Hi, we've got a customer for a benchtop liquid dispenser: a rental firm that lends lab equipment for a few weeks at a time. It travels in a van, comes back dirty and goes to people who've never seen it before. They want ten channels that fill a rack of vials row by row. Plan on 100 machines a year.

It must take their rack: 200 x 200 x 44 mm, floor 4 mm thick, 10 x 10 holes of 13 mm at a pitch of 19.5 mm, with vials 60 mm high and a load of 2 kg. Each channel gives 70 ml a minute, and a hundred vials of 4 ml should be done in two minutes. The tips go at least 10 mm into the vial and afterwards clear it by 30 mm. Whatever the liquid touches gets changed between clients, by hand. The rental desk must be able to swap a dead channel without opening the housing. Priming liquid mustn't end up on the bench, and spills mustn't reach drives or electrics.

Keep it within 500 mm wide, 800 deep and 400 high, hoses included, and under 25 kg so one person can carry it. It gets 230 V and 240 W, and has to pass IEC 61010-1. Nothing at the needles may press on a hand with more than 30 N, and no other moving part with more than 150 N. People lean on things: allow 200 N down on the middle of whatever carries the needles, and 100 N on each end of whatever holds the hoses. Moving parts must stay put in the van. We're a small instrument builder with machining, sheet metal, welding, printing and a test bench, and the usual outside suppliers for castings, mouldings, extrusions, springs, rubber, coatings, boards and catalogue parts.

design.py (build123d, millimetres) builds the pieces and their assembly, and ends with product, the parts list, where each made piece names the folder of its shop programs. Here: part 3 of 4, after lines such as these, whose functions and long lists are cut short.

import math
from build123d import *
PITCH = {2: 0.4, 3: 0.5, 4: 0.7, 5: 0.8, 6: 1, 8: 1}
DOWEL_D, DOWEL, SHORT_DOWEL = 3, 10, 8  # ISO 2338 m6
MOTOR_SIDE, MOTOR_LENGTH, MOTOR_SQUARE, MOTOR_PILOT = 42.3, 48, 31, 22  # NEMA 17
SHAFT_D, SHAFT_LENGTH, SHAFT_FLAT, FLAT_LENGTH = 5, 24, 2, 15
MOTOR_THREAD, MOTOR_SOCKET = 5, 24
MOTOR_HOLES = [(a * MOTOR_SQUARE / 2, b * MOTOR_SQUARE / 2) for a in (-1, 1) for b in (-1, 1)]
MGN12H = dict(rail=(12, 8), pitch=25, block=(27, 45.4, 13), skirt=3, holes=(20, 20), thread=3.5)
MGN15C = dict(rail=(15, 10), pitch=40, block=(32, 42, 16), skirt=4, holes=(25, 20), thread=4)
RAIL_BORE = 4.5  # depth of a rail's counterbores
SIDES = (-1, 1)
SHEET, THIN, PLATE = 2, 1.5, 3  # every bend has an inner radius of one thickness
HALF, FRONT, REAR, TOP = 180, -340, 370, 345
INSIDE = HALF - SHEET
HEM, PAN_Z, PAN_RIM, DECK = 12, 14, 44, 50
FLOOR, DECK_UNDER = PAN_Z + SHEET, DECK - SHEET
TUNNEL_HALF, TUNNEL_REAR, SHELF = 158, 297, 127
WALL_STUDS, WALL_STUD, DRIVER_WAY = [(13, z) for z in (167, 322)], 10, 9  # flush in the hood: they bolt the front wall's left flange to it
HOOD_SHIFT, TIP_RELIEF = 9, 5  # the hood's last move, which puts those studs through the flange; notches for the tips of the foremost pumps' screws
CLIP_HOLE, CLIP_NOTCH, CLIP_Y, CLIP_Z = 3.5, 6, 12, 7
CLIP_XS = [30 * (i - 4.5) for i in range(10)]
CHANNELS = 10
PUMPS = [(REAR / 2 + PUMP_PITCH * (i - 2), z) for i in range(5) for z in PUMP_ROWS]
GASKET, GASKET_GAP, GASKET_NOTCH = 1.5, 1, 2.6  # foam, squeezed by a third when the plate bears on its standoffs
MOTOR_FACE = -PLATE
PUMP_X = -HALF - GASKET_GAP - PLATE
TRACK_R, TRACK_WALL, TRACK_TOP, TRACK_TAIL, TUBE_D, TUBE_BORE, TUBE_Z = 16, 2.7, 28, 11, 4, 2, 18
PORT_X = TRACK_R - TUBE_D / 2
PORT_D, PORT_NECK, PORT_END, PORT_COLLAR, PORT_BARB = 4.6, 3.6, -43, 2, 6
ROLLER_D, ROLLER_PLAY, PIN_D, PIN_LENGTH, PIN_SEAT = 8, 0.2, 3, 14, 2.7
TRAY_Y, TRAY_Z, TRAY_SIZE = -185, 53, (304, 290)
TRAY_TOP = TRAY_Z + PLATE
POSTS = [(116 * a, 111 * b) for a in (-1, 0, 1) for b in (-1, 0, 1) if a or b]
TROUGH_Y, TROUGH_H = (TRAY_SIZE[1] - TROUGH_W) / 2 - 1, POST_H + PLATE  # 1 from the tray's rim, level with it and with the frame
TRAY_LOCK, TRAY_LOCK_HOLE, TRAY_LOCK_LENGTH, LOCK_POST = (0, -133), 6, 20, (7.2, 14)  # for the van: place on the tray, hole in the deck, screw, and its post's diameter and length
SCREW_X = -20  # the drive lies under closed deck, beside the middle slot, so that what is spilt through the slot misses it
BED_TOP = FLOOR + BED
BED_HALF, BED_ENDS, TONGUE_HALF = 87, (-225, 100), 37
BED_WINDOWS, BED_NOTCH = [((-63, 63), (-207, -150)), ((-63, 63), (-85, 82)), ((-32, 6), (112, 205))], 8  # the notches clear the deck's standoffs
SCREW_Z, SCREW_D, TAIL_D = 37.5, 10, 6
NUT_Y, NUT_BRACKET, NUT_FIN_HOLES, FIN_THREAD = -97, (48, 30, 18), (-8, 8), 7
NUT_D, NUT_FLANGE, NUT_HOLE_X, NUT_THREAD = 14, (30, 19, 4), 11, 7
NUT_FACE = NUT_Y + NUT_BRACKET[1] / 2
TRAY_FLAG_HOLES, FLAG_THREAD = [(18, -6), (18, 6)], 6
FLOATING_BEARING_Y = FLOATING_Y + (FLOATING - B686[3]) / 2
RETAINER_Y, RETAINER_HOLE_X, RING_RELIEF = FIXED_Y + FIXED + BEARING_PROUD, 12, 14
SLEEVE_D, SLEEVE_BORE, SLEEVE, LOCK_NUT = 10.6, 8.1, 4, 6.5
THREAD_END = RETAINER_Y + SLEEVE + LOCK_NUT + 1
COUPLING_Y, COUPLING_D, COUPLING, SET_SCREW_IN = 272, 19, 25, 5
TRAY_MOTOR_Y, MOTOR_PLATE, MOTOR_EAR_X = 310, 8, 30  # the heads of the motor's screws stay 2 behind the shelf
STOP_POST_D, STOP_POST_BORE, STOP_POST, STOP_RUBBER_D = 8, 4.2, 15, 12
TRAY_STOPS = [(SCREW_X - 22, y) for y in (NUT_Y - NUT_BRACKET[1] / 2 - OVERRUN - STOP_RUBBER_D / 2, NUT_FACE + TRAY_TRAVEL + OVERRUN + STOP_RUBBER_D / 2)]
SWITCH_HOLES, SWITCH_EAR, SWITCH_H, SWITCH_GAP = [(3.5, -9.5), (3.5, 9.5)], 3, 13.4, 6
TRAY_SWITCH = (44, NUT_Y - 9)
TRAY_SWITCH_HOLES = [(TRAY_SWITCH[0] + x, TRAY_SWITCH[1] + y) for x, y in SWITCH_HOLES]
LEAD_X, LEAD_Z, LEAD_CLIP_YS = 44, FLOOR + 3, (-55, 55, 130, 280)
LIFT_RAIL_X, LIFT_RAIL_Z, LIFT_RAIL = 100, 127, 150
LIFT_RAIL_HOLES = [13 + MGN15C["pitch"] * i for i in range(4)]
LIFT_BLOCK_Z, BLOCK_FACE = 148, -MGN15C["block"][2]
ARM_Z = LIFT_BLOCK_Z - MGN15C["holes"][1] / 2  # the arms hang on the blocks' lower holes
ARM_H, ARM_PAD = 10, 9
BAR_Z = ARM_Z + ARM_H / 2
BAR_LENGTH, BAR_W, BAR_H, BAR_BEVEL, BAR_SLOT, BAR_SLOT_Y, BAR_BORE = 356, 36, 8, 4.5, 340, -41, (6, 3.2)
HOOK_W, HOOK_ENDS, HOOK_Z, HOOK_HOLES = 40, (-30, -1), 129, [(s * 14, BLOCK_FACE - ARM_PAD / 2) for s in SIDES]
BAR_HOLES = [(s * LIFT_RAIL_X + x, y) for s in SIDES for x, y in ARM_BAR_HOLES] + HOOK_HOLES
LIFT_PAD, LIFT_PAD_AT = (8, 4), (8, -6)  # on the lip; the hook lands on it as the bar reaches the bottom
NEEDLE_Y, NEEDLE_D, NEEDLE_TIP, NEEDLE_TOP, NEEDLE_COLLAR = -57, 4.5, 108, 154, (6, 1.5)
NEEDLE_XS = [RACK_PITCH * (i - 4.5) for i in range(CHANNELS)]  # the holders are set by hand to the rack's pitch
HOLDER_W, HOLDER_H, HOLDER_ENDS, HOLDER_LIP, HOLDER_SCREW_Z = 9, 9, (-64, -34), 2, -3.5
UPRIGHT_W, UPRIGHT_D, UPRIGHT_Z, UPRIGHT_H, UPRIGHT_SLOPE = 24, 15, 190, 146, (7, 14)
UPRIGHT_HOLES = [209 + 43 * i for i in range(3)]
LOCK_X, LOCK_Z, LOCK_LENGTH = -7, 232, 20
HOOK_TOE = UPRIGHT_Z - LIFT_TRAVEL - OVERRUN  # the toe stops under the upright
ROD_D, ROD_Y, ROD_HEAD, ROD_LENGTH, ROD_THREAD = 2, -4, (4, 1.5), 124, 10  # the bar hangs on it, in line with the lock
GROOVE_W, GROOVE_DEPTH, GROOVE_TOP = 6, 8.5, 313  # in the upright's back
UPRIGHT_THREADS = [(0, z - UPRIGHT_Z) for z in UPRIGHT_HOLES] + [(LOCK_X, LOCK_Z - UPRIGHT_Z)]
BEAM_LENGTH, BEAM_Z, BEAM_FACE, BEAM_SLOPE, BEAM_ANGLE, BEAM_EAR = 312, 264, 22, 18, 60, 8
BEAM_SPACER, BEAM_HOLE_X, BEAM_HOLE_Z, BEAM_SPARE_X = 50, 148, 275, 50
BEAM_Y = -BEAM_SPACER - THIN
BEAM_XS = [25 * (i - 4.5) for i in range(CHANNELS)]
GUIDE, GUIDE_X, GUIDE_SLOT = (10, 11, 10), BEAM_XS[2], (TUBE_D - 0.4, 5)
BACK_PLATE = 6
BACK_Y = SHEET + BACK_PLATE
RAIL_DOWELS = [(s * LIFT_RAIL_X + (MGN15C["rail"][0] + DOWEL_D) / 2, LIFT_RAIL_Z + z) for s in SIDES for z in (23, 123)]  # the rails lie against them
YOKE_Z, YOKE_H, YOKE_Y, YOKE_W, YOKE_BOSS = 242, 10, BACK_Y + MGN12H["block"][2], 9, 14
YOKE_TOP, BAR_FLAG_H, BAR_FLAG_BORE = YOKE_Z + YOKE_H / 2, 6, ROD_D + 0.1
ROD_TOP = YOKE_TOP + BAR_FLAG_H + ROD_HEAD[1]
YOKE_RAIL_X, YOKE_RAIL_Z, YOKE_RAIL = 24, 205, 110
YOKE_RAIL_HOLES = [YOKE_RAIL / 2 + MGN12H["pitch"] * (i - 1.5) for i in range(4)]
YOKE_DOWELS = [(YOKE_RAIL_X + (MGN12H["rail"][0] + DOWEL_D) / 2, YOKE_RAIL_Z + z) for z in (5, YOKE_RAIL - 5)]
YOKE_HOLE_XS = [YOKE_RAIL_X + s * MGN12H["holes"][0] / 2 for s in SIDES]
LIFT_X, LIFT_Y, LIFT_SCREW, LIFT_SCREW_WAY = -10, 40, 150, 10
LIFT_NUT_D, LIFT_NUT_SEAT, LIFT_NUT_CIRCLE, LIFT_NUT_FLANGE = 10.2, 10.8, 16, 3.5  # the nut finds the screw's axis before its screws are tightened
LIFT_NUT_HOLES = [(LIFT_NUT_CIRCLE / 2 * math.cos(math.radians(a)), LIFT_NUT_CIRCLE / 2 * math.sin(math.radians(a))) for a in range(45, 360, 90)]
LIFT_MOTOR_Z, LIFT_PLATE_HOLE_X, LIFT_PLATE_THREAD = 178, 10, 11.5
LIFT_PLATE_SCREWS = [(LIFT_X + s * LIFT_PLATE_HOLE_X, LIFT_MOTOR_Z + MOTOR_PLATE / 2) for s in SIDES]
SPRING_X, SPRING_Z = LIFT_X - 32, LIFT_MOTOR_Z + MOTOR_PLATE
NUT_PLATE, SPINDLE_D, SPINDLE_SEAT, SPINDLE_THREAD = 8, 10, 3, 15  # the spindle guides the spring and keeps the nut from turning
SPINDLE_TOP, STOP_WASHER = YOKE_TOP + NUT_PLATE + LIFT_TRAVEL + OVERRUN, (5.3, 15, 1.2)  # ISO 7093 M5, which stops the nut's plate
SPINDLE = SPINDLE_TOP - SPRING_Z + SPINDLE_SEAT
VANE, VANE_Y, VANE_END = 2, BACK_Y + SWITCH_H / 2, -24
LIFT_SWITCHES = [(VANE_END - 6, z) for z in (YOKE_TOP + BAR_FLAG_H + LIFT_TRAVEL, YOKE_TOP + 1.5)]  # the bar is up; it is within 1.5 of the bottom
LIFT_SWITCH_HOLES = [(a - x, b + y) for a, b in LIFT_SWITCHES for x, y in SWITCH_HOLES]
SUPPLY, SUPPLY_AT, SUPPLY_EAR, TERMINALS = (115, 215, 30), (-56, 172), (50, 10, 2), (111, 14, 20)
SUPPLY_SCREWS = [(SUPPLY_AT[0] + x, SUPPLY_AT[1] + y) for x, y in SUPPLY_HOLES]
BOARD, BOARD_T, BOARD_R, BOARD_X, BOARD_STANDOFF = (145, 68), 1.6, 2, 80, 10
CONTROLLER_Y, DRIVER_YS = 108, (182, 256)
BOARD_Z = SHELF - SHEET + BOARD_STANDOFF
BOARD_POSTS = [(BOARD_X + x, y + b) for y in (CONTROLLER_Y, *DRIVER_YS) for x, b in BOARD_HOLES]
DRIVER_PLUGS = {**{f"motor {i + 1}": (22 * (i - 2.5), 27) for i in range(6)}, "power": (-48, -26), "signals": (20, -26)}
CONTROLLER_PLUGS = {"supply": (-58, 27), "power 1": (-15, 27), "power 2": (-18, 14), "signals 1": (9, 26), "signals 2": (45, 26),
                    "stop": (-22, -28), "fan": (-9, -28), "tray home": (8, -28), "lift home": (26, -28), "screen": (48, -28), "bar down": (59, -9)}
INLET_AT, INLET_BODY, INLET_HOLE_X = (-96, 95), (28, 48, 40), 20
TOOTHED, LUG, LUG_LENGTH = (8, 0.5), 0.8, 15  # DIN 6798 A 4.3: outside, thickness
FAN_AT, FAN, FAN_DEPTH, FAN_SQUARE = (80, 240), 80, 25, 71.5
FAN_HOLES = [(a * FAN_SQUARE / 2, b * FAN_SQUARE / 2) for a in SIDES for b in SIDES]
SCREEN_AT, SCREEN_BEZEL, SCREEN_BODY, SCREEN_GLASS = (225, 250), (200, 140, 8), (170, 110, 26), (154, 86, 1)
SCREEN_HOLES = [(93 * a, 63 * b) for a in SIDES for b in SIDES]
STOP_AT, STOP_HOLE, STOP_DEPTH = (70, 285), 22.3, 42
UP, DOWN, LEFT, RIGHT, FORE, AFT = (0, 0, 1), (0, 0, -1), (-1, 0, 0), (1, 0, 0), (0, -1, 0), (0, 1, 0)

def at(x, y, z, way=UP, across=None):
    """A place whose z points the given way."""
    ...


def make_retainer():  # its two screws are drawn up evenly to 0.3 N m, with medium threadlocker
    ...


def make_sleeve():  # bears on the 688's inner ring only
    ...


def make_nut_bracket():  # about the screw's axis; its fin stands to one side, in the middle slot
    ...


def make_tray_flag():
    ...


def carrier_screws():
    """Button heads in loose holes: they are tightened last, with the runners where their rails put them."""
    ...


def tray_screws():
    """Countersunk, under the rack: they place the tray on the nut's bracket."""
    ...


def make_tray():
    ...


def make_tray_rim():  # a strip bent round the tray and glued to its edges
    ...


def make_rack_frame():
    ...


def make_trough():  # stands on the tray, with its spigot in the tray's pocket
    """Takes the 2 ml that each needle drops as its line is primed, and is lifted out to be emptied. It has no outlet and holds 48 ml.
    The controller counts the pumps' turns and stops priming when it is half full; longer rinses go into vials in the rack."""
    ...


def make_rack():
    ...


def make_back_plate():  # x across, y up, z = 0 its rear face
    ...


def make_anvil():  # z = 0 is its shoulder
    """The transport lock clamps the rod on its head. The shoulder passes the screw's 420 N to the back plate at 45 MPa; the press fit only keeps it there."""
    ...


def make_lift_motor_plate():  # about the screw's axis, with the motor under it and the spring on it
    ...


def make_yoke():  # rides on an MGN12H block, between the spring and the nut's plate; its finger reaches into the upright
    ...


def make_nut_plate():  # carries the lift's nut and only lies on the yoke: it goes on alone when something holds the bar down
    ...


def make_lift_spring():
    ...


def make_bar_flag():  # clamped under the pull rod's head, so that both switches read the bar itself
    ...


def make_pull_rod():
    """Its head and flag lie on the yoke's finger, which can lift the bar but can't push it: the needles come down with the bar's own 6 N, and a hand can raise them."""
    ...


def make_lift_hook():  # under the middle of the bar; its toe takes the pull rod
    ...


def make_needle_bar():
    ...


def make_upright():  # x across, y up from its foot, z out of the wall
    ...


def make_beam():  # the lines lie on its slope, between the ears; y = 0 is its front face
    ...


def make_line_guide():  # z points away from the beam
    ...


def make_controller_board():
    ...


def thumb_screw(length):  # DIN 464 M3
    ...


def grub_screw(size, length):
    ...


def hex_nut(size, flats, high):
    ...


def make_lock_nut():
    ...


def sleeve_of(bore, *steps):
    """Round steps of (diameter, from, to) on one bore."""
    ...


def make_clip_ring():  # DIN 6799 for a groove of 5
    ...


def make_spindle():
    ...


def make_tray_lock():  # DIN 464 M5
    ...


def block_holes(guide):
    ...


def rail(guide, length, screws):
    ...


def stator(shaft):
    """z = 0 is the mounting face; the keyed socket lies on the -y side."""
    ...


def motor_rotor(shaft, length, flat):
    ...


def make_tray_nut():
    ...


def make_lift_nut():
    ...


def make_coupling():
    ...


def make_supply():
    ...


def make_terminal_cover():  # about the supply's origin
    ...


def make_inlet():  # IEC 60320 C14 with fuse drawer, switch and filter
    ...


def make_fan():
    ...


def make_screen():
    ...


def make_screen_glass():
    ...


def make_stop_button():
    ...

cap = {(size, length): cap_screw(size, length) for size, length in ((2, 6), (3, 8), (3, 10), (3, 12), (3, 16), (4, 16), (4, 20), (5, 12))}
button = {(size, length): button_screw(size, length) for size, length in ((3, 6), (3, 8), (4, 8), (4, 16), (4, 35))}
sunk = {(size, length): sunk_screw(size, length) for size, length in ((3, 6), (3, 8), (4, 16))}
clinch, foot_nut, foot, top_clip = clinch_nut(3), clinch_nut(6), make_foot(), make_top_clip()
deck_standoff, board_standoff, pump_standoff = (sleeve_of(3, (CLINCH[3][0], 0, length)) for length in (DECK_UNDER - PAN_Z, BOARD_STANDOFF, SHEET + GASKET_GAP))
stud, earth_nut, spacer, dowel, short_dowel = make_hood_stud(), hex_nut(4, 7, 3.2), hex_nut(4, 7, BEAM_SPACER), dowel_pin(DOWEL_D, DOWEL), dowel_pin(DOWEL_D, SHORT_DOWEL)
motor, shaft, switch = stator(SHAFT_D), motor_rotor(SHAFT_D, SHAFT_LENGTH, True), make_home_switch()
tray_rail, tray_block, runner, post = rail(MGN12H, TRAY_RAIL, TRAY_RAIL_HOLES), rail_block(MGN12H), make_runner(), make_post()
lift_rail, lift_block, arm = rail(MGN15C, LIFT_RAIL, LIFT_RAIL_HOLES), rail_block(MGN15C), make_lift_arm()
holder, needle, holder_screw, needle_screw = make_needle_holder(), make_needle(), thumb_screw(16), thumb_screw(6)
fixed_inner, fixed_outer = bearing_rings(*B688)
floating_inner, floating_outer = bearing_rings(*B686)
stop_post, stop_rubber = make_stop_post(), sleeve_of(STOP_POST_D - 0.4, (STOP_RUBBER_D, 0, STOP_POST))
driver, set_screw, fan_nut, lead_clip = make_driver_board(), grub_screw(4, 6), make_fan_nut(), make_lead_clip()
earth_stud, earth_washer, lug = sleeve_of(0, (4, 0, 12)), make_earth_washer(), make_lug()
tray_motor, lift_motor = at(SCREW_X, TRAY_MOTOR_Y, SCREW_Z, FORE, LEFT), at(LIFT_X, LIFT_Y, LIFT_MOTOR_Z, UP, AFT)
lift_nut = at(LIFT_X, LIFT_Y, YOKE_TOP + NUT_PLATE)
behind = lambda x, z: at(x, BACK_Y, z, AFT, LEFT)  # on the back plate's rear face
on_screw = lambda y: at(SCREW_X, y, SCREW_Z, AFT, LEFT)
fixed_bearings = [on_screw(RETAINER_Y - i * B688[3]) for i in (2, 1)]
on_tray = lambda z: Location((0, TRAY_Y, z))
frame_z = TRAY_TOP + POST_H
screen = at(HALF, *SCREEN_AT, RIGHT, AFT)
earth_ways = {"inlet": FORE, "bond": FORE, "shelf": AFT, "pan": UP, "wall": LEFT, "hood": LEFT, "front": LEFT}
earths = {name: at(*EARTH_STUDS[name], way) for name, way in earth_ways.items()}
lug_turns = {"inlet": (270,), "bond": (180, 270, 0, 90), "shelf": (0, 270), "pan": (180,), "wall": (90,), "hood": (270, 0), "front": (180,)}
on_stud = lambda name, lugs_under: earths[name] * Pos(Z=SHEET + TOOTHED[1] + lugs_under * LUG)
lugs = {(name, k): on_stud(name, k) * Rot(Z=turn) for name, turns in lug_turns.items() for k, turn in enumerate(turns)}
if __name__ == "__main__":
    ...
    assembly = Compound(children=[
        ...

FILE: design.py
        on_screw(FLOATING_BEARING_Y) * floating_inner,  # Floating inner ring-1
        on_screw(FLOATING_BEARING_Y) * floating_outer,  # Floating outer ring-1
        on_screw(FLOATING_BEARING_Y - 0.72) * make_clip_ring(),  # Clip ring-1
        *[place * fixed_inner for place in fixed_bearings],  # Fixed inner ring
        *[place * fixed_outer for place in fixed_bearings],  # Fixed outer ring
        on_screw(RETAINER_Y) * make_retainer(),  # Retainer-1
        *[at(SCREW_X + s * RETAINER_HOLE_X, RETAINER_Y + PLATE, SCREW_Z, AFT) * cap[3, 8] for s in SIDES],  # Retainer screw
        on_screw(RETAINER_Y) * make_sleeve(),  # Sleeve-1
        on_screw(RETAINER_Y + SLEEVE) * make_lock_nut(),  # Lock nut-1
        on_screw(COUPLING_Y) * make_coupling(),  # Coupling-1
        *[on_screw(COUPLING_Y) * at(SHAFT_FLAT + 6, 0, z, RIGHT) * set_screw for z in (SET_SCREW_IN, COUPLING - SET_SCREW_IN)],  # Set screw
        on_screw(NUT_FACE) * make_tray_nut(),  # Tray nut-1
        at(SCREW_X, NUT_Y, SCREW_Z) * make_nut_bracket(),  # Nut bracket-1
        *[at(SCREW_X + s * NUT_HOLE_X, NUT_FACE + NUT_FLANGE[2], SCREW_Z, AFT) * cap[3, 10] for s in SIDES],  # Tray nut screw
        at(SCREW_X, NUT_Y, SCREW_Z - NUT_BRACKET[2] / 2 - THIN) * make_tray_flag(),  # Tray flag-1
        *[at(SCREW_X + x, NUT_Y + y, SCREW_Z - NUT_BRACKET[2] / 2 - THIN, DOWN) * button[3, 6] for x, y in TRAY_FLAG_HOLES],  # Flag screw
        at(*TRAY_SWITCH, BED_TOP) * switch,  # Home switch-1
        *[at(*p, BED_TOP + SWITCH_EAR) * cap[3, 8] for p in TRAY_SWITCH_HOLES],  # Switch screw
        *[at(LEAD_X, y, FLOOR) * lead_clip for y in LEAD_CLIP_YS],  # Lead clip
        *[at(*p, BED_TOP) * stop_post for p in TRAY_STOPS],  # Stop post
        *[at(*p, BED_TOP) * stop_rubber for p in TRAY_STOPS],  # Stop rubber
        *[at(*p, BED_TOP + STOP_POST) * cap[4, 20] for p in TRAY_STOPS],  # Stop screw
        on_tray(TRAY_Z) * make_tray(),  # Tray-1
        on_tray(TRAY_Z) * make_tray_rim(),  # Tray rim-1
        on_tray(TRAY_Z) * Pos(*TRAY_LOCK) * sleeve_of(5, (LOCK_POST[0], 0, LOCK_POST[1])),  # Lock post-1
        on_tray(TRAY_Z + 1 + TRAY_LOCK_LENGTH) * Pos(*TRAY_LOCK) * make_tray_lock(),  # Tray lock-1
        *[on_tray(TRAY_TOP) * Pos(*p) * sunk[3, 8] for p in tray_screws()],  # Tray screw
        *[on_tray(TRAY_TOP) * Pos(*p) * button[3, 8] for p in carrier_screws()],  # Carrier screw
        *[on_tray(TRAY_TOP) * Pos(*p) * post for p in POSTS],  # Post
        *[on_tray(z) * at(*p, 0, way) * sunk[3, 6] for z, way in ((TRAY_Z, DOWN), (frame_z + PLATE, UP)) for p in POSTS],  # Post screw
        on_tray(frame_z) * make_rack_frame(),  # Rack frame-1
        on_tray(TRAY_TOP) * Pos(Y=TROUGH_Y) * make_trough(),  # Trough-1
        on_tray(TRAY_TOP) * make_rack(),  # Rack-1

        at(0, BACK_Y, 0, FORE) * make_back_plate(),  # Back plate-1
        *[at(x, BACK_Y - 1, z, FORE) * dowel for x, z in RAIL_DOWELS],  # Dowel
        at(LOCK_X, SHEET, LOCK_Z, FORE) * make_anvil(),  # Anvil-1
        *[behind(*p) * Pos(Z=0.5 - BACK_PLATE) * short_dowel for p in YOKE_DOWELS],  # Short dowel
        at(0, 0, UPRIGHT_Z, FORE) * make_upright(),  # Upright-1
        *[at(0, BACK_Y, z, AFT) * cap[3, 16] for z in UPRIGHT_HOLES],  # Upright screw
        at(LOCK_X, ROD_Y - ROD_D - LOCK_LENGTH, LOCK_Z, FORE) * thumb_screw(LOCK_LENGTH),  # Transport lock-1
        at(LOCK_X, -UPRIGHT_D, LOCK_Z, FORE) * sleeve_of(3, (6, 0, 0.5), (12, 0.5, 3)),  # Lock ring-1
        *[at(s * LIFT_RAIL_X, 0, LIFT_RAIL_Z, FORE) * lift_rail for s in SIDES],  # Lift rail
        *[at(s * LIFT_RAIL_X, RAIL_BORE - MGN15C["rail"][1], LIFT_RAIL_Z + z, FORE) * cap[3, 12] for s in SIDES for z in LIFT_RAIL_HOLES],  # Lift rail screw
        *[at(s * LIFT_RAIL_X, 0, LIFT_BLOCK_Z, FORE) * lift_block for s in SIDES],  # Lift block
        *[at(s * LIFT_RAIL_X, 0, ARM_Z) * arm for s in SIDES],  # Lift arm
        *[at(s * LIFT_RAIL_X + a * MGN15C["holes"][0] / 2, BLOCK_FACE - ARM_PAD, ARM_Z, FORE) * cap[3, 12] for s in SIDES for a in SIDES],  # Arm screw
        behind(YOKE_RAIL_X, YOKE_RAIL_Z) * rail(MGN12H, YOKE_RAIL, YOKE_RAIL_HOLES),  # Yoke rail-1
        *[behind(YOKE_RAIL_X, YOKE_RAIL_Z + z) * Pos(Z=MGN12H["rail"][1] - RAIL_BORE) * cap[3, 8] for z in YOKE_RAIL_HOLES],  # Yoke rail screw
        behind(YOKE_RAIL_X, YOKE_Z - MGN12H["holes"][1] / 2) * tray_block,  # Yoke block-1
        at(0, 0, YOKE_Z) * make_yoke(),  # Yoke-1
        *[at(x, YOKE_Y + YOKE_W, YOKE_Z, AFT) * cap[3, 12] for x in YOKE_HOLE_XS],  # Yoke screw
        at(SPRING_X, LIFT_Y, SPRING_Z) * make_lift_spring(),  # Lift spring-1
        at(SPRING_X, LIFT_Y, SPRING_Z - SPINDLE_SEAT) * make_spindle(),  # Spindle-1
        at(SPRING_X, LIFT_Y, SPINDLE_TOP) * sleeve_of(STOP_WASHER[0], (STOP_WASHER[1], 0, STOP_WASHER[2])),  # Stop washer-1
        *[at(SPRING_X, LIFT_Y, z, way) * cap[5, 12] for z, way in ((LIFT_MOTOR_Z, DOWN), (SPINDLE_TOP + STOP_WASHER[2], UP))],  # Spindle screw
        at(0, 0, YOKE_TOP) * make_nut_plate(),  # Nut plate-1
        lift_nut * make_lift_nut(),  # Lift nut-1
        *[lift_nut * Pos(*p, LIFT_NUT_FLANGE) * cap[3, 10] for p in LIFT_NUT_HOLES],  # Lift nut screw
        at(LIFT_X, LIFT_Y, LIFT_MOTOR_Z) * make_lift_motor_plate(),  # Lift motor plate-1
        *[at(x, SHEET, z, FORE) * sunk[4, 16] for x, z in LIFT_PLATE_SCREWS],  # Lift plate screw
        lift_motor * stator(8),  # Lift motor-1
        lift_motor * motor_rotor(8, LIFT_SCREW, False),  # Lift lead screw-1
        *[lift_motor * Pos(*p, MOTOR_PLATE) * cap[3, 12] for p in MOTOR_HOLES],  # Lift motor screw
        at(*LIFT_PAD_AT, SHELF - SHEET, DOWN) * sleeve_of(0, (LIFT_PAD[0], -LIFT_PAD[1], 0)),  # Lift pad-1
        behind(*LIFT_SWITCHES[0]) * switch,  # Home switch-2
        behind(*LIFT_SWITCHES[1]) * switch,  # Home switch-3
        *[behind(*p) * Pos(Z=SWITCH_EAR) * cap[3, 8] for p in LIFT_SWITCH_HOLES],  # Switch screw
        Location() * make_lift_hook(),  # Lift hook-1
        at(LOCK_X, ROD_Y, ROD_TOP - ROD_LENGTH) * make_pull_rod(),  # Pull rod-1
        at(0, 0, YOKE_TOP) * make_bar_flag(),  # Bar flag-1
        at(LOCK_X, ROD_Y - ROD_D / 2 - 3, YOKE_TOP + BAR_FLAG_H / 2, FORE) * grub_screw(2, 3),  # Bar flag screw-1
        at(LOCK_X, ROD_Y, HOOK_TOE) * hex_nut(ROD_D, 4, 1.6),  # Rod nut-1
        at(0, 0, BAR_Z) * make_needle_bar(),  # Needle bar-1
        *[at(*p, BAR_Z + BAR_H - BAR_BORE[1]) * cap[3, 12] for p in BAR_HOLES],  # Bar screw
        *[at(x, 0, BAR_Z) * holder for x in NEEDLE_XS],  # Needle holder
        *[at(x, BAR_SLOT_Y, BAR_Z + BAR_H) * holder_screw for x in NEEDLE_XS],  # Holder screw
        *[at(x, NEEDLE_Y, 0) * needle for x in NEEDLE_XS],  # Needle
        *[at(x, NEEDLE_Y - NEEDLE_D / 2 - 6, BAR_Z + HOLDER_SCREW_Z, FORE) * needle_screw for x in NEEDLE_XS],  # Needle screw
        *[at(s * BEAM_HOLE_X, 0, BEAM_HOLE_Z, FORE) * spacer for s in SIDES],  # Beam spacer
        at(0, BEAM_Y, 0) * make_beam(),  # Beam-1
        *[at(s * BEAM_HOLE_X, BACK_Y, BEAM_HOLE_Z, AFT) * button[4, 16] for s in SIDES],  # Spacer screw
        *[at(s * BEAM_HOLE_X, BEAM_Y, BEAM_HOLE_Z, FORE) * button[4, 8] for s in SIDES],  # Beam screw
        at(GUIDE_X, BEAM_Y, BEAM_HOLE_Z, FORE) * make_line_guide(),  # Line guide-1
        at(GUIDE_X, BEAM_Y + THIN, BEAM_HOLE_Z, AFT) * cap[2, 6],  # Guide screw-1

        at(*SUPPLY_AT, SHELF) * make_supply(),  # Supply-1
        at(*SUPPLY_AT, SHELF) * make_terminal_cover(),  # Terminal cover-1
        *[at(*p, SHELF - SHEET, DOWN) * clinch for p in SUPPLY_SCREWS],  # Supply nut
        *[at(*p, SHELF + SUPPLY_EAR[2]) * button[3, 6] for p in SUPPLY_SCREWS],  # Supply screw
        *[at(*p, SHELF - SHEET) * board_standoff for p in BOARD_POSTS],  # Board standoff
        at(BOARD_X, CONTROLLER_Y, BOARD_Z) * make_controller_board(),  # Controller board-1
        *[at(BOARD_X, y, BOARD_Z) * driver for y in DRIVER_YS],  # Driver board
        *[at(*p, BOARD_Z + BOARD_T) * button[3, 6] for p in BOARD_POSTS],  # Board screw
        at(INLET_AT[0], REAR, INLET_AT[1], AFT, LEFT) * make_inlet(),  # Inlet-1
        *[at(INLET_AT[0] + s * INLET_HOLE_X, REAR - SHEET, INLET_AT[1], FORE) * clinch for s in SIDES],  # Inlet nut
        *[at(INLET_AT[0] + s * INLET_HOLE_X, REAR + 3, INLET_AT[1], AFT) * button[3, 8] for s in SIDES],  # Inlet screw
        *[place * earth_stud for place in earths.values()],  # Earth stud
        *[place * Pos(Z=SHEET) * earth_washer for place in earths.values()],  # Earth washer
        *[place * lug for place in lugs.values()],  # Earth lug
        *[on_stud(name, len(turns)) * earth_nut for name, turns in lug_turns.items()],  # Earth nut
        at(FAN_AT[0], REAR - SHEET, FAN_AT[1], FORE) * make_fan(),  # Fan-1
        *[at(FAN_AT[0] + x, REAR, FAN_AT[1] + z, AFT) * button[4, 35] for x, z in FAN_HOLES],  # Fan screw
        *[at(FAN_AT[0] + x, REAR - SHEET - FAN_DEPTH, FAN_AT[1] + z, FORE) * fan_nut for x, z in FAN_HOLES],  # Fan nut
        screen * make_screen(),  # Screen-1
        screen * Pos(Z=SCREEN_BEZEL[2]) * make_screen_glass(),  # Screen glass-1
        *[screen * at(*p, -SHEET, DOWN) * button[3, 6] for p in SCREEN_HOLES],  # Screen screw
        at(HALF, *STOP_AT, RIGHT) * make_stop_button(),  # Stop button-1

        at(INSIDE, *STOP_AT, LEFT) * hex_nut(22, 27, 5),  # Stop nut-1
    ])

    def some(name, first, last=None):
        """The copies first to last of a piece, or the first so many."""
        return [f"{name}-{i}" for i in (range(first, last + 1) if last else range(1, first + 1))]

    def one(*names):
        return [f"{name}-1" for name in names]

    def put(copies, way, travel):
        return {"put": [copies] if isinstance(copies, str) else copies, "from": way, "travel": travel}

    def made(material, finish, *names):
        return {name: {"folder": name.lower().replace(" ", "_"), "material": material, "finish": finish} for name in names}

    def standard(bought, *names, finish="stainless steel"):
        return {name: {"bought": bought, "finish": finish} for name in names}

    def unit(bought, material, finish, grams, threads=(), **more):
        return {"bought": bought, "material": material, "finish": finish, "grams": grams, **({"threads": list(threads)} if threads else {}), **more}

    def thread(d, start, end, male=False):
        return {"male": male, "d": d, "pitch": PITCH.get(d, 1), "from": start, "to": end}

    WHITE, BLUE, ALLOY = "#ecebe6 paint", "#3c6cb4 plastic", "aluminium"
    STEPPER, LIFT_SET = "stepper motor NEMA 17 x 48, 1.8 deg, 24 V 1.5 A, 0.45 N m", "stepper motor NEMA 17 x 48, 24 V 1.5 A, with lead screw Tr8x2 x 150 and bronze nut"
    TRAY_SET, SCREEN = "high-helix lead screw 10 x 10, core 8.2, with machined ends and anti-backlash nut", "7 inch touch screen, serial, 24 V 6 W"
    POWER = "enclosed power supply with terminal cover, 100-240 V to 24 V 240 W"
    motor_threads = [thread(3, (*p, 0), (*p, -MOTOR_THREAD)) for p in MOTOR_HOLES]
    block_threads = lambda guide: [thread(3, (*p, guide["block"][2]), (*p, guide["block"][2] - guide["thread"])) for p in block_holes(guide)]
    thumb = lambda length: unit(f"knurled thumb screw M3 x {length}, head as DIN 464", "stainless steel 303", "stainless steel", 4, [thread(3, (0, 0, 0), (0, 0, -length), True)])

    pieces = {
        **made("aluminium 5052-H32", WHITE, "Pan", "Skirt", "Front wall", "Rear panel", "Hood", "Right wall", "Rack frame"),
        **made("aluminium 5052-H32", "#3a3a38 paint", "Shelf"),
        **made("aluminium 5052-H32", "#1a1a1a anodised aluminium", "Front deck", "Rear deck", "Tray flag"),
        **made("aluminium 6061-T6", "#1a1a1a anodised aluminium", "Bar flag"),
        **made("aluminium 5052-H32", "#d6d7d2 paint", "Tray", "Tray rim", "Pump plate"),
        **made("aluminium 5052-H32", ALLOY, "Beam", "Retainer"),
        **made("aluminium 6061-T6", ALLOY, "Bed", "Runner", "Nut bracket", "Fixed block", "Floating block", "Tray motor plate", "Back plate", "Lift motor plate",
               "Lift arm", "Yoke", "Lift hook", "Needle bar", "Needle holder", "Upright", "Line guide"),
        **made("stainless steel 303", "stainless steel", "Post", "Sleeve", "Stop post", "Anvil"),
        **made("spring steel", "steel", "Lift spring"),
        **made("stainless steel 304", "stainless steel", "Pull rod"),
        **made("PC", BLUE, "Pump cover"),
        **made("PBT-GF30", "white plastic", "Pump body"),
        **made("acetal (POM)", "white plastic", "Rotor", "Rotor disc", "Roller", "Nut plate"),
        **made("foam", "white rubber", "Pump gasket"),
        **made("PP", "black plastic", "Trough"),
        **made("FR4", "green plastic", "Controller board", "Driver board"),
        **standard("ISO7380 M3x6", "Deck screw", "Jamb screw", "Rear screw", "Hood screw", "Side screw", "Flag screw", "Board screw", "Screen screw", "Supply screw", "Pump plate screw"),
        **standard("ISO7380 M3x8", "Shelf screw", "Inlet screw", "Carrier screw"),
        **standard("ISO7380 M4x8", "Bed screw", "Beam screw"),
        **standard("ISO7380 M4x16", "Spacer screw"),
        **standard("ISO7380 M4x35", "Fan screw"),
        **standard("ISO4762 M2x6", "Guide screw"),
        **standard("ISO4762 M3x8", "Tray rail screw", "Yoke rail screw", "Runner screw", "Retainer screw", "Switch screw"),
        **standard("ISO4762 M3x10", "Pump screw", "Tray nut screw", "Lift nut screw"),
        **standard("ISO4762 M3x12", "Yoke screw", "Tray motor screw", "Lift rail screw", "Arm screw", "Lift motor screw", "Bar screw"),
        **standard("ISO4762 M3x16", "Upright screw"),
        **standard("ISO4762 M4x16", "Pedestal screw"),
        **standard("ISO4762 M4x20", "Stop screw"),
        **standard("ISO4762 M5x12", "Spindle screw"),
        **standard("ISO10642 M3x6", "Post screw"),
        **standard("ISO10642 M3x8", "Tray screw"),
        **standard("ISO10642 M4x16", "Lift plate screw"),
        **standard("ISO4026 M2x3", "Bar flag screw"),
        **standard("ISO4026 M4x6", "Set screw"),
        **standard("CLINCH M3", "Side nut", "Rear nut", "Hood nut", "Jamb nut", "Inlet nut", "Supply nut"),
        **standard("CLINCH M6", "Foot nut"),
        **standard(f"STANDOFF M3x{DECK_UNDER - PAN_Z}", "Deck standoff"),
        **standard(f"STANDOFF M3x{BOARD_STANDOFF}", "Board standoff"),
        **standard(f"STANDOFF M3x{SHEET + GASKET_GAP}", "Pump standoff"),
        **standard(f"STUD M3x{WALL_STUD}", "Wall stud", finish=WHITE),
        **standard("STUD M4x12", "Earth stud"),
        **standard("ISO4032 M2", "Rod nut"),
        **standard("ISO4032 M4", "Earth nut"),
        **standard("ISO10511 M4", "Fan nut"),
        **standard("DIN6799 5", "Clip ring"),
        **standard(f"ISO2338 {PIN_D}x{PIN_LENGTH}", "Roller pin"),
        **standard(f"ISO2338 {DOWEL_D}x{DOWEL}", "Dowel"),
        **standard(f"ISO2338 {DOWEL_D}x{SHORT_DOWEL}", "Short dowel"),
        **standard("BEARING 688", "Fixed inner ring", "Fixed outer ring"),
        **standard("BEARING 686", "Floating inner ring", "Floating outer ring"),
        **standard("FOOT 8x4", "Lift pad", finish="black rubber"),
        "Holder screw": thumb(16), "Needle screw": thumb(6), "Transport lock": thumb(LOCK_LENGTH),
        "Earth washer": unit("toothed lock washer DIN 6798 A 4.3", "stainless spring steel 301", "stainless steel", 0.2),
        "Hood stud": unit("self-clinching keyhole standoff, flush head, for sheet of 2", "stainless steel 303", WHITE, 0.7),
        "Wall nut": unit("serrated flange nut M3", "stainless steel 304", "stainless steel", 0.7, [thread(3, (0, 0, 0), (0, 0, 4))]),
        "Stop washer": unit("large washer ISO 7093 M5", "stainless steel 304", "stainless steel", 1.5),
        "Spindle": unit("ground shaft 10 h6 x 125, both ends tapped M5", "stainless steel 420", "steel", 72,
                        [thread(5, (0, 0, 0), (0, 0, SPINDLE_THREAD)), thread(5, (0, 0, SPINDLE), (0, 0, SPINDLE - SPINDLE_THREAD))]),
        "Earth lug": unit("ring terminal M4, tinned, for 1.5 mm2", "copper", "steel", 0.8),
        "Lead clip": unit("self-adhesive cable clip 3 mm", "PA6", "white plastic", 0.3),
        "Lock nut": unit("bearing lock nut RN8, M8 x 1, with locking screw", "steel C45", "blackened steel", 7, [thread(8, (0, 0, 0), (0, 0, LOCK_NUT))]),
        "Stop rubber": unit("rubber sleeve 12 x 15 for a post of 8", "rubber NBR", "black rubber", 1),
        "Lock ring": unit("flat knurled nut DIN 467 M3", "stainless steel 303", "stainless steel", 2, [thread(3, (0, 0, 0), (0, 0, 3))]),
        "Lock post": unit(f"self-clinching standoff M5 x {LOCK_POST[1]}, threaded through", "stainless steel 303", "stainless steel", 2.3, [thread(5, (0, 0, 0), (0, 0, LOCK_POST[1]))]),
        "Tray lock": unit(f"knurled thumb screw M5 x {TRAY_LOCK_LENGTH}, head as DIN 464, with nylon patch", "stainless steel 303", "stainless steel", 18,
                          [thread(5, (0, 0, 0), (0, 0, -TRAY_LOCK_LENGTH), True)]),
        "Slot edge": unit("self-adhesive rubber strip 2 x 2 x 945", "rubber", "black rubber", 4.5),
        "Middle slot edge": unit("self-adhesive rubber strip 2 x 2 x 753", "rubber", "black rubber", 3.6),
        "Beam spacer": unit("hexagon spacer M4 x 50, female both ends", "stainless steel 303", "stainless steel", 12, [thread(4, (0, 0, 0), (0, 0, BEAM_SPACER))]),
        "Foot": unit("rubber foot 24 x 14 with M6 stud", "rubber", "black rubber", 12, [thread(6, (0, 0, 0), (0, 0, 8), True)]),
        "Top clip": unit("push-mount tube clip 4 mm", "PA6", "white plastic", 0.6),
        "Needle": unit("conical filling needle, bore 1.2, with collar and hose barb", "stainless steel 316", "stainless steel", 3),
        "Pump tube": unit("silicone pump tube 2 x 1", "silicone", "clear", 1, tube=TUBE_D),
        "Connector": unit("bulkhead tube connector with two barbs for a bore of 2", "PP", BLUE, 0.3),
        "Rack": unit("rack 10 x 10 with holes of 13, for vials up to 60 high", "PP", "#e6bcae plastic", 600, prop=True, inside="#b8765c plastic"),
        "Motor": unit(STEPPER, "steel DC01", "black paint", 270, motor_threads),
        "Motor shaft": unit(STEPPER, "stainless steel 303", "steel", 80),
        "Lift motor": unit(LIFT_SET, "steel DC01", "black paint", 270, motor_threads),
        "Lift lead screw": unit(LIFT_SET, "stainless steel 303", "steel", 128),
        "Lift nut": unit(LIFT_SET, "phosphor bronze", "brass", 13),
        "Tray lead screw": unit(TRAY_SET, "stainless steel 303", "steel", 210, [thread(8, (0, 0, RETAINER_Y + 1), (0, 0, THREAD_END), True)]),
        "Tray nut": unit(TRAY_SET, "acetal (POM)", "black plastic", 8),
        "Coupling": unit("beam coupling 19 x 25, bores 5 and 6", "aluminium 7075-T6", ALLOY, 16,
                         [thread(4, (COUPLING_D / 2, 0, z), (TAIL_D / 2, 0, z)) for z in (SET_SCREW_IN, COUPLING - SET_SCREW_IN)]),
        "Tray rail": unit("linear guide MGN12H x 300", "stainless steel 420", "steel", 195),
        "Tray block": unit("linear guide MGN12H x 300", "stainless steel 420", "steel", 54, block_threads(MGN12H)),
        "Lift rail": unit("linear guide MGN15C x 150", "stainless steel 420", "steel", 159),
        "Lift block": unit("linear guide MGN15C x 150", "stainless steel 420", "steel", 59, block_threads(MGN15C)),
        "Yoke rail": unit("linear guide MGN12H x 110", "stainless steel 420", "steel", 72),
        "Yoke block": unit("linear guide MGN12H x 110", "stainless steel 420", "steel", 54, block_threads(MGN12H)),
        "Home switch": unit("slotted optical switch 5 V 20 mA, gap 6, with lead", "PC", "black plastic", 4),
        "Supply": unit(POWER, "aluminium 5052-H32", ALLOY, 700),
        "Terminal cover": unit(POWER, "PC V0", "clear", 3),
        "Inlet": unit("mains inlet IEC C14 250 V with 4 A fuse, two-pole switch and filter", "PA6-GF30 V0", "black plastic", 70),
        "Fan": unit("fan 80 x 25, 24 V 2 W", "PBT-GF30", "black plastic", 70),
        "Screen": unit(SCREEN, "ABS", "black plastic", 330, [thread(3, (*p, 0), (*p, 6)) for p in SCREEN_HOLES]),
        "Screen glass": unit(SCREEN, "glass", "#16283c plastic", 35),
        "Stop button": unit("latching emergency stop switch 22 mm, NC, 24 V 3 A", "PA6", "red plastic", 35, [thread(22, (0, 0, -1), (0, 0, -16), True)]),
        "Stop nut": unit("panel nut M22 x 1", "PA6", "black plastic", 2, [thread(22, (0, 0, 0), (0, 0, 5))]),
    }

    pieces["Upright"]["threads"] = [thread(3, (*p, GROOVE_DEPTH * (p[0] == LOCK_X)), (*p, UPRIGHT_D)) for p in UPRIGHT_THREADS]
    pieces["Lift hook"]["threads"] = [thread(ROD_D, (LOCK_X, ROD_Y, HOOK_TOE), (LOCK_X, ROD_Y, HOOK_Z))]
    pieces["Pull rod"]["threads"] = [thread(ROD_D, (0, 0, 0), (0, 0, ROD_THREAD), True)]

    pumps = range(1, CHANNELS + 1)
    fours = lambda name, n: some(name, 4 * n - 3, 4 * n)
    twos = lambda name, n: some(name, 2 * n - 1, 2 * n)
    bodies = {
        "frame": one("Pan"),
        "tray": one("Tray", "Tray rim", "Lock post", "Tray lock", "Rack frame", "Rack", "Trough", "Nut bracket", "Tray nut", "Tray flag") + some("Tray block", 2) + some("Runner", 2) + some("Runner screw", 8)
        + some("Tray nut screw", 2) + some("Flag screw", 2) + some("Tray screw", 2) + some("Carrier screw", 8) + some("Post", 8) + some("Post screw", 16),
        "tray screw": one("Tray lead screw", "Floating inner ring", "Clip ring", "Sleeve", "Lock nut", "Coupling") + some("Fixed inner ring", 2) + some("Set screw", 2) + ["Motor shaft-11"],
        "lift nut": one("Nut plate", "Lift nut") + some("Lift nut screw", 4),
        "yoke": one("Yoke", "Yoke block") + some("Yoke screw", 2),
        "needle bar": one("Needle bar", "Lift hook", "Pull rod", "Rod nut", "Bar flag", "Bar flag screw") + some("Lift block", 2) + some("Lift arm", 2) + some("Arm screw", 4) + some("Bar screw", 6)
        + [c for name in ("Needle holder", "Holder screw", "Needle", "Needle screw") for c in some(name, CHANNELS)],
        "lift screw": one("Lift lead screw"),
        **{f"rotor {n}": [f"Motor shaft-{n}", f"Rotor-{n}", f"Rotor disc-{n}"] + fours("Roller pin", n) + fours("Roller", n) for n in pumps},
    }

    pressed_in = {
        "Pan-1": some("Foot nut", 4) + some("Deck standoff", 30) + some("Side nut", 7, 9) + some("Rear nut", 3) + some("Hood nut", 3) + ["Earth stud-4"],
        "Shelf-1": some("Jamb nut", 2) + some("Supply nut", 4) + some("Board standoff", 12) + ["Earth stud-3"],
        "Front wall-1": some("Side nut", 3) + ["Earth stud-7"],
        "Rear panel-1": some("Side nut", 4, 6) + some("Inlet nut", 2) + some("Earth stud", 2),
        "Right wall-1": ["Earth stud-5"],
        "Bed-1": some("Dowel", 2),
        "Tray-1": ["Lock post-1"],
        "Back plate-1": some("Dowel", 3, 6) + some("Short dowel", 2) + one("Anvil"),
        "Hood-1": some("Side nut", 10, 11) + some("Hood stud", 3) + some("Wall stud", 2) + some("Pump standoff", 4 * CHANNELS) + ["Earth stud-6"],
    }
    joins = [
        ["Skirt-1", "Pan-1", "weld"],
        *[[copy, sheet, "press"] for sheet, copies in pressed_in.items() for copy in copies],
        *[[clip, "Hood-1", "snap"] for clip in some("Top clip", CHANNELS)],
        ["Lift pad-1", "Front wall-1", "glue"], *[[clip, "Pan-1", "glue"] for clip in some("Lead clip", 4)],  # self-adhesive
        *[[f"Stop rubber-{n}", f"Stop post-{n}", "press"] for n in (1, 2)],
        ["Rack-1", "Tray-1", "rests"], ["Trough-1", "Tray-1", "rests"],
        ["Tray rim-1", "Tray-1", "glue"], *[[edge, "Front deck-1", "glue"] for edge in some("Slot edge", 2) + one("Middle slot edge")],
        ["Clip ring-1", "Tray lead screw-1", "snap"],
        *[[copy, f"{side}-{n}", "press"] for n in pumps for copy in fours("Roller pin", n) for side in ("Rotor", "Rotor disc")],
        *[[copy, f"Pump tube-{n}", "press"] for n in pumps for copy in twos("Connector", n)],
        *[[f"Pump cover-{n}", f"Pump body-{n}", "snap"] for n in pumps],
    ]

    def earthed(name):
        """A stud is pressed in from outside; washer, lugs and nut go on from inside."""
        n, inward = list(earths).index(name) + 1, earth_ways[name]
        stack = [f"Earth washer-{n}", *[f"Earth lug-{i + 1}" for i, key in enumerate(lugs) if key[0] == name], f"Earth nut-{n}"]
        return [put(f"Earth stud-{n}", tuple(-v for v in inward), 15), *[put(copy, inward, 15) for copy in stack]]

    def pump(n):
        """A pump is built and tried on the bench. Nothing is pressed on its motor, and its tube goes in with the rotor."""
        return {"group": f"pump {n}", "steps": [
            put([f"Motor-{n}", f"Motor shaft-{n}"], UP, 10), put(f"Pump plate-{n}", LEFT, 30), put(f"Pump body-{n}", LEFT, 30), put(fours("Pump screw", n), LEFT, 35),
            {"group": f"rotor with tube {n}", "steps": [
                put(f"Rotor-{n}", UP, 10), put(fours("Roller pin", n), LEFT, 10), put(fours("Roller", n), LEFT, 15), put(f"Rotor disc-{n}", LEFT, 20),
                put(f"Pump tube-{n}", UP, 40), put(twos("Connector", n), DOWN, 10)]},
            put(f"@rotor with tube {n}", LEFT, 30), put(f"Pump gasket-{n}", RIGHT, 55)]}

    # The screws of the motors, the coupling and all that moves are set with medium threadlocker.
    # The tray's screws and posts are set in silicone sealant, which also fills the seam between the decks.
    # The rails are pushed against their dowels as they are screwed down. The carrier screws, the bar's and the lift nut's are tightened after a full stroke.
    order = [
        put("Pan-1", UP, 10), put("Skirt-1", FORE, 350),
        put(some("Foot nut", 4) + some("Hood nut", 3), UP, 25), put(some("Deck standoff", 30), DOWN, 40), put(some("Side nut", 7, 9), LEFT, 3), put(some("Rear nut", 3), FORE, 10),
        put(some("Foot", 4), DOWN, 12), *earthed("pan"),
        {"group": "bed", "steps": [put("Bed-1", UP, 10), put(some("Dowel", 2), UP, 10)]},
        put("@bed", UP, 45), put(some("Bed screw", 6), DOWN, 12), put(some("Tray rail", 2), UP, 40), put(some("Tray rail screw", 24), UP, 15),
        {"put": some("Tray block", 2), "path": [[0, -60, 0], [0, 0, 40]]}, put(some("Runner", 2), UP, 30), put(some("Runner screw", 8), UP, 15),
        {"group": "tray drive", "steps": [
            put("Tray lead screw-1", UP, 10),
            {"group": "tray nut", "steps": [put("Nut bracket-1", UP, 10), put("Tray nut-1", AFT, 30), put(some("Tray nut screw", 2), AFT, 15), put("Tray flag-1", DOWN, 10), put(some("Flag screw", 2), DOWN, 10)]},
            put("@tray nut", FORE, 70), put(one("Floating inner ring", "Floating outer ring"), FORE, 12), put("Clip ring-1", RIGHT, 12), put("Floating block-1", FORE, 15),
            put("Fixed block-1", AFT, 60), put(one("Fixed inner ring", "Fixed outer ring"), AFT, 55), put(["Fixed inner ring-2", "Fixed outer ring-2"], AFT, 50),
            put("Retainer-1", AFT, 45), put(some("Retainer screw", 2), AFT, 12), put("Sleeve-1", AFT, 45), put("Lock nut-1", AFT, 40), put("Coupling-1", AFT, 15),
            {"group": "tray motor", "steps": [put("Tray motor plate-1", UP, 10), put(["Motor-11", "Motor shaft-11"], AFT, 30), put(some("Tray motor screw", 4), FORE, 15)]},
            put("@tray motor", AFT, 20), put(some("Set screw", 2), LEFT, 10)]},
        put("@tray drive", UP, 50), put(some("Pedestal screw", 6), UP, 30),
        put("Home switch-1", RIGHT, 9), put(some("Switch screw", 2), UP, 15), put(some("Lead clip", 4), UP, 40),
        put(some("Stop post", 2), UP, 25), put(some("Stop screw", 2), UP, 25), put(some("Stop rubber", 2), UP, 25),
        put("Front deck-1", UP, 10), put("Rear deck-1", UP, 15), put(some("Deck screw", 24), UP, 10),
        put(some("Slot edge", 2) + one("Middle slot edge"), UP, 10),
        {"group": "tray", "steps": [put("Tray-1", UP, 10), put("Lock post-1", DOWN, 20), put("Tray rim-1", UP, 20), put("Tray lock-1", UP, 25), put(some("Post", 8), UP, 10), put(some("Post screw", 8), DOWN, 10)]},
        put("@tray", UP, 20), put(some("Tray screw", 2), UP, 20), put(some("Carrier screw", 8), UP, 20),
        put("Rack frame-1", UP, 10), put(some("Post screw", 9, 16), UP, 10), put("Trough-1", UP, 20), put("Rack-1", UP, 20),
        {"group": "shelf", "steps": [
            put("Shelf-1", UP, 10), put(some("Jamb nut", 2), AFT, 10), put(some("Supply nut", 4), DOWN, 10), put(some("Board standoff", 12), DOWN, 15),
            put(one("Supply", "Terminal cover"), UP, 10), put(some("Supply screw", 4), UP, 40),
            put(one("Controller board") + some("Driver board", 2), UP, 10), put(some("Board screw", 12), UP, 10), *earthed("shelf")]},
        put("@shelf", UP, 30), put(some("Shelf screw", 6), UP, 12),
        {"group": "lift", "steps": [
            put("Front wall-1", UP, 10), put(some("Side nut", 3), LEFT, 10), *earthed("front"), put("Lift pad-1", UP, 10),
            {"group": "back plate", "steps": [
                put("Back plate-1", UP, 10), put(some("Dowel", 3, 6) + one("Anvil"), FORE, 10), put(some("Short dowel", 2), AFT, 10),
                put(some("Home switch", 2, 3), AFT, 10), put(some("Switch screw", 3, 6), AFT, 15),
                put("Yoke rail-1", AFT, 10), put(some("Yoke rail screw", 4), AFT, 15), put("Yoke block-1", UP, 110), put("Yoke-1", AFT, 20), put(some("Yoke screw", 2), AFT, 15),
                {"group": "lift motor", "steps": [put("Lift motor plate-1", UP, 10), put(one("Lift motor", "Lift lead screw"), DOWN, 155), put(some("Lift motor screw", 4), UP, 15)]},
                put("@lift motor", DOWN, 110), put(some("Lift plate screw", 2), FORE, 20)]},
            put("@back plate", AFT, 25), put(some("Lift rail", 2), FORE, 15), put(some("Lift rail screw", 8), FORE, 20), put(some("Lift block", 2), UP, 155),
            put(some("Lift arm", 2), FORE, 20), put(some("Arm screw", 4), FORE, 15),
            {"group": "bar", "steps": [put("Needle bar-1", UP, 10), put("Lift hook-1", DOWN, 10), put(some("Bar screw", 5, 6), UP, 15)]},
            put("@bar", FORE, 40), put(some("Bar screw", 4), UP, 15),
            {"put": ["Rod nut-1"], "path": [[0, 0, 30], [0, -70, 0]]}, {"put": ["Bar flag-1"], "path": [[0, 0, 20], [0, 17, 0], [-40, 0, 0], [0, 60, 0]]},
            put("Pull rod-1", UP, 125), put("Bar flag screw-1", FORE, 10), put("Upright-1", FORE, 15), put(some("Upright screw", 3), AFT, 20),
            put("Lift spring-1", AFT, 35), put("Spindle-1", UP, 130), put("Spindle screw-1", DOWN, 15),
            put("Nut plate-1", UP, 90), put("Lift nut-1", UP, 80), put(some("Lift nut screw", 4), UP, 15), put("Stop washer-1", UP, 10), put("Spindle screw-2", UP, 15),
            put("Lock ring-1", FORE, 10), put("Transport lock-1", FORE, 40),
            put(some("Beam spacer", 2), FORE, 10), put(some("Spacer screw", 2), AFT, 20),
            {"group": "beam", "steps": [put("Beam-1", UP, 10), put("Line guide-1", FORE, 10), put("Guide screw-1", AFT, 10)]},
            put("@beam", FORE, 20), put(some("Beam screw", 2), FORE, 12)]},
        put("@lift", UP, 80), put(some("Jamb screw", 2), FORE, 10),
        {"group": "hood", "steps": [
            put("Hood-1", UP, 10), put(some("Hood stud", 3) + some("Wall stud", 2), LEFT, 12), put(some("Pump standoff", 4 * CHANNELS), RIGHT, 10), put(some("Side nut", 10, 11), LEFT, 10),
            *earthed("hood"), put(some("Top clip", CHANNELS), UP, 12)]},
        {"put": ["@hood"], "path": [[-HOOD_SHIFT, 0, 0], [0, REAR + 10, 0]]}, put(some("Wall nut", 2), RIGHT, 12),
        {"group": "rear panel", "steps": [
            put("Rear panel-1", UP, 10), put(some("Side nut", 4, 6), LEFT, 10), put(some("Inlet nut", 2), FORE, 10), *earthed("inlet"), *earthed("bond"),
            put("Inlet-1", AFT, 45), put(some("Inlet screw", 2), AFT, 12), put("Fan-1", FORE, 10), put(some("Fan screw", 4), AFT, 40), put(some("Fan nut", 4), FORE, 12)]},
        put("@rear panel", AFT, 50), put(some("Rear screw", 3), AFT, 10), put(some("Hood screw", 3), DOWN, 10),
        *[step for n in pumps for step in (pump(n), put(f"@pump {n}", LEFT, 55), put(fours("Pump plate screw", n), LEFT, 10))], put(some("Pump cover", CHANNELS), LEFT, 45),
        {"group": "right wall", "steps": [put("Right wall-1", UP, 10), put(one("Screen", "Screen glass"), RIGHT, 30), put(some("Screen screw", 4), LEFT, 10),
                                          put("Stop button-1", RIGHT, 45), put("Stop nut-1", LEFT, 45), *earthed("wall")]},
        put("@right wall", RIGHT, 50), put(some("Side screw", 11), RIGHT, 10),
        put(some("Needle holder", CHANNELS), DOWN, 10), put(some("Holder screw", CHANNELS), UP, 20), put(some("Needle", CHANNELS), UP, 40), put(some("Needle screw", CHANNELS), FORE, 10),
    ]

    def line(d, finish, *stations):
        """A cable or tube through stations of (point, direction), on the frame unless a body is named first."""
        return {"d": d, "finish": finish, "through": [list(s) if len(s) == 3 else ["frame", *s] for s in stations]}

    def tubes(n):
        """A pump's suction tube, and its delivery tube: one soft length from the connector's barb to the needle's, which bows as the bar rises."""
        (y, z), upper, foremost = PUMPS[n], n % 2 == 0, n < 2
        channel = 1 - n if foremost else n
        near = lambda out, back, up: (PUMP_X - out, y + back, z + up)
        if upper:  # hangs behind the head below it
            suction = [(near(10, 21, -68), (0.3, 0.3, -0.9)), (near(6, 26, -95), DOWN), (near(6, 26, -128), DOWN), (near(6, -4, -174), (0, -0.6, -0.8))]
        else:
            suction = [(near(TUBE_Z, 9, -66), DOWN), (near(TUBE_Z, 19, -118), DOWN), (near(TUBE_Z, -34, -180), (0, -0.85, -0.5))]
        loop = [(near(TUBE_Z, -PORT_X, PORT_END), DOWN), (near(TUBE_Z, -18, -66), (0, -0.3, -1)), (near(17, -32, -80), FORE), (near(15, -44, -64), UP), (near(13, -43, 5), UP)]
        if foremost:
            end = [(near(-10, -51, 49), RIGHT), (near(-31, -51, 36), (0.8, 0, -0.6))]
        elif upper:
            end = [(near(2, -45, 48), (1, 0, 0.55)), (near(-16, -46, 48), (1, 0, -0.25))]
        else:
            end = [(near(5, -35, 42), UP)]
        clip_x, beam_x, needle_x = CLIP_XS[channel], BEAM_XS[channel], NEEDLE_XS[channel]
        climb = [(near(5, -35, 135), UP), (near(-14, -35, 157), RIGHT)] if not upper else []
        lane_x, lane_y, lying, clipped = LANES[0] + LANE * n, LANES[1] + LANE * n, TOP + TUBE_D / 2 + 0.1, TOP + CLIP_Z
        entry = (climb or end)[-1][0][1]
        top = [((lane_x - BEND, entry, lying), RIGHT)] * (n > 3) + [
            ((lane_x, entry - BEND, lying), FORE), ((lane_x, lane_y + BEND, lying), FORE), ((lane_x + BEND, lane_y, lying), RIGHT), ((clip_x - BEND, lane_y, lying), RIGHT),
            ((clip_x, CLIP_Y + 6, clipped), FORE), ((clip_x, CLIP_Y - 6, clipped), FORE)]
        front = BEAM_Y - GUIDE[1] + GUIDE_SLOT[1] / 2
        beam = [((beam_x, BEAM_Y + 6, BEAM_Z + 37), (0, -0.8, -0.6)), ((beam_x, front, BEAM_HOLE_Z + 7), DOWN), ((beam_x, front, BEAM_Z), DOWN)]
        way = (beam if upper else [((needle_x - 22, NEEDLE_Y + 8, z + 8), (0.7, -0.4, -0.5))]) if foremost else climb + top + beam
        return [line(TUBE_D, TUBING, (near(TUBE_Z, PORT_X, PORT_END), DOWN), *suction),
                line(TUBE_D, TUBING, *loop, *end),
                line(TUBE_D, "clear", end[-1], *way, ("needle bar", (needle_x, NEEDLE_Y, NEEDLE_TOP), DOWN))]

    LANES, LANE, BEND = (-162, 25), TUBE_D + 0.6, 14  # where the tubes lie side by side on the hood
    TUBING, SHEATH, EARTH, PLUG = "#c4c1ba plastic", "black rubber", "green plastic", BOARD_Z + BOARD_T + 10
    on_controller = lambda name: (BOARD_X + CONTROLLER_PLUGS[name][0], CONTROLLER_Y + CONTROLLER_PLUGS[name][1], PLUG)
    on_driver = lambda k, name: (BOARD_X + DRIVER_PLUGS[name][0], DRIVER_YS[k] + DRIVER_PLUGS[name][1], PLUG)
    terminal = lambda k: (SUPPLY_AT[0] - 45 + 10 * k, SUPPLY_AT[1] + SUPPLY[1] / 2, SHELF + 14)
    inlet_tab = lambda k: (INLET_AT[0] + 9 * (k - 1), REAR - INLET_BODY[2], INLET_AT[1] - 12)

    def at_lug(name, k, sense):
        """The mouth of a lug's barrel; a lead leaves it with sense 1 and enters it with -1."""
        return tuple((lugs[name, k] * Pos(LUG_LENGTH, 0, 2.2)).position), tuple(Plane(lugs[name, k]).x_dir * sense)

    def bridge(start, end, high):
        """From one upright plug over to another."""
        way = (end[0] - start[0], end[1] - start[1], 0)
        return (start, UP), (((start[0] + end[0]) / 2, (start[1] + end[1]) / 2, high), tuple(Vector(way).normalized())), (end, DOWN)

    def pump_lead(n):
        (y, z), row, i = PUMPS[n], 1 - n % 2, n // 2
        plug, harness = on_driver(row, f"motor {i + 1}"), 195 + 40 * row
        return line(3, SHEATH, ((PUMP_X - MOTOR_FACE + MOTOR_LENGTH, y, z - MOTOR_SOCKET), RIGHT), ((-25, plug[1] + 3.5 * (i - 2), harness), RIGHT),
                    ((plug[0] - 22, plug[1] + 3.5 * (i - 2), harness), RIGHT), (plug, DOWN))

    # The inlet's earth has a stud of its own on the rear panel. From a second one leads go to pan, right wall, shelf and hood, from the hood to the front wall,
    # and from the shelf to the supply, whose 0 V is linked to earth. Each stud stands on a bare spot.
    # 24 V, 10 A fuse F1: supply -> controller J1. Behind a 1 A fuse F2 it feeds the stop button, the fan (J10, 0.1 A), the screen (J6, 0.25 A, with the serial link) and the 5 V converter.
    # 24 V motor rail, 8 A: relays K1 and K2 in series -> J2 and J3 -> J7 of the two driver boards. K1 charges the rail through 10 ohm (2.4 A), and K2 then bridges the resistor.
    # Both coils, and the drivers' ENABLE, hang on the stop button (J9), which so cuts all twelve drives twice over. The processor reads the rail, which shows a stuck relay,
    # and closes the relays again only when it is told to on the screen.
    # The tray's screw runs back, so its motor charges the rail when a hand moves the tray: a TVS on each driver board (D2) keeps the rail within the drivers' limit.
    # 5 V 0.5 A: the three optical switches (J7 tray home, J8 bar up, J12 bar down). 3.3 V 0.2 A: the processor, and the drivers' logic through the ribbons (J4, J5 -> J8).
    # Driver board 1: TMC2209 modules with heat sinks, 1-5 -> lower pumps, 6 -> lift motor. Driver board 2: 1-5 -> upper pumps, 6 -> tray motor. Four-core leads of 0.34 mm2.
    # Over a serial bus each module is given its own current, is switched off while its pump stands, and reports heat, open coils and stalls.
    # Pumps run at 1.5 A a phase (0.8 W in a module), the lift at 0.3 A, and the tray at 0.25 A, so that it stalls at about 26 N on a hand.
    # The lift's motor neither pushes nor pulls the bar: it comes down by its weight and goes up by the spring, and a hand can move it both ways, with or without power.
    # The pumps dose only while J12 sees the bar down, and the tray leaves home only after J8 has seen it up. If a switch isn't reached within 2 mm of its count, the run stops with an alarm.
    # No axis has a brake or an encoder: the lift's screw locks itself, and steps are counted from the home switches.
    cables = [
        *[tube_line for n in range(CHANNELS) for tube_line in tubes(n)],
        *[pump_lead(n) for n in range(CHANNELS)],
        line(3, SHEATH, ((LIFT_X + MOTOR_SOCKET + 3, LIFT_Y, LIFT_MOTOR_Z - MOTOR_LENGTH + 4), RIGHT), ((45, 50, 175), (0.3, 0.3, 0.9)), ((112, 165, 222), (0.5, 0.85, 0)), (on_driver(0, "motor 6"), DOWN)),
        line(3, SHEATH, ((SCREW_X, TRAY_MOTOR_Y + MOTOR_LENGTH - 4, SCREW_Z + MOTOR_SOCKET + 3), UP), ((100, 325, 160), (0.6, -0.3, 0.7)), ((133, 300, 180), FORE), (on_driver(1, "motor 6"), DOWN)),
        line(2.5, SHEATH, ((LEAD_X + 3, TRAY_SWITCH[1] + 3.5, BED_TOP + 10), AFT), ((LEAD_X + 2, TRAY_SWITCH[1] + 17, BED_TOP + 8), (0, 0.9, -0.4)),
             *[((LEAD_X, y + end, LEAD_Z), AFT) for y in LEAD_CLIP_YS[:2] for end in (-6, 6)], *[((LEAD_X, y, BED_TOP + 2), AFT) for y in (BED_WINDOWS[1][1][1], BED_ENDS[1])],
             *[((LEAD_X, y + end, LEAD_Z), AFT) for y in LEAD_CLIP_YS[2:] for end in (-6, 6)],
             ((LEAD_X, TUNNEL_REAR + 14, DECK), UP), ((LEAD_X, TUNNEL_REAR + 14, 190), UP), ((58, TUNNEL_REAR - 10, 215), FORE), ((80, CONTROLLER_Y, 215), FORE), (on_controller("tray home"), DOWN)),
        *[line(2.5, SHEATH, ((x - 6, VANE_Y, z), LEFT), ((-70, LIFT_Y, z), AFT), ((-40, 75, z - 5), RIGHT), ((on_controller(plug)[0] - 8, on_controller(plug)[1] - 2, 215), (0.3, 0, -1)), (on_controller(plug), DOWN))
          for (x, z), plug in zip(LIFT_SWITCHES, ("lift home", "bar down"))],
        line(4, SHEATH, ((HALF - SCREEN_BODY[2], SCREEN_AT[0] - 60, SCREEN_AT[1]), LEFT), ((130, 110, 230), (0, -0.8, -0.6)), (on_controller("screen"), DOWN)),
        line(3, SHEATH, ((HALF - STOP_DEPTH, *STOP_AT), LEFT), ((68, 78, 225), (-0.3, 0, -1)), (on_controller("stop"), DOWN)),
        line(2.5, SHEATH, ((FAN_AT[0] + 20, REAR - SHEET - FAN_DEPTH, FAN_AT[1] + 37), FORE), ((75, CONTROLLER_Y + 20, 255), (0, -1, -0.2)), (on_controller("fan"), DOWN)),
        *[line(5, SHEATH, *bridge(on_controller(f"power {k + 1}"), on_driver(k, "power"), 168 + 14 * k)) for k in (0, 1)],
        *[line(1.2, "grey plastic", *bridge(on_controller(f"signals {k + 1}"), on_driver(k, "signals"), 165 + 15 * k)) for k in (0, 1)],
        line(6, SHEATH, (terminal(7), AFT), ((terminal(7)[0], 308, 163), UP), ((terminal(7)[0], 286, 182), FORE), ((10, 165, 184), (0.5, -0.85, 0)), (on_controller("supply"), DOWN)),
        line(6, SHEATH, (inlet_tab(0.5), FORE), ((terminal(0.5)[0], 306, SHELF - 15), UP), (terminal(0.5), FORE)),
        line(2.5, EARTH, (inlet_tab(2), FORE), ((-72, 316, 78), RIGHT), ((-52, 345, 70), AFT), at_lug("inlet", 0, -1)),
        line(2.5, EARTH, at_lug("bond", 0, 1), ((0, 325, 108), (-0.85, -0.5, -0.2)), at_lug("shelf", 0, -1)),
        line(2.5, EARTH, at_lug("bond", 1, 1), ((82, 335, 45), DOWN), at_lug("pan", 0, -1)),
        line(2.5, EARTH, at_lug("bond", 2, 1), ((132, 345, 160), UP), ((150, 330, 195), RIGHT), ((168, 325, 160), DOWN), at_lug("wall", 0, -1)),
        line(2.5, EARTH, at_lug("bond", 3, 1), ((135, 335, 215), UP), ((165, 327, 290), UP), at_lug("hood", 0, -1)),
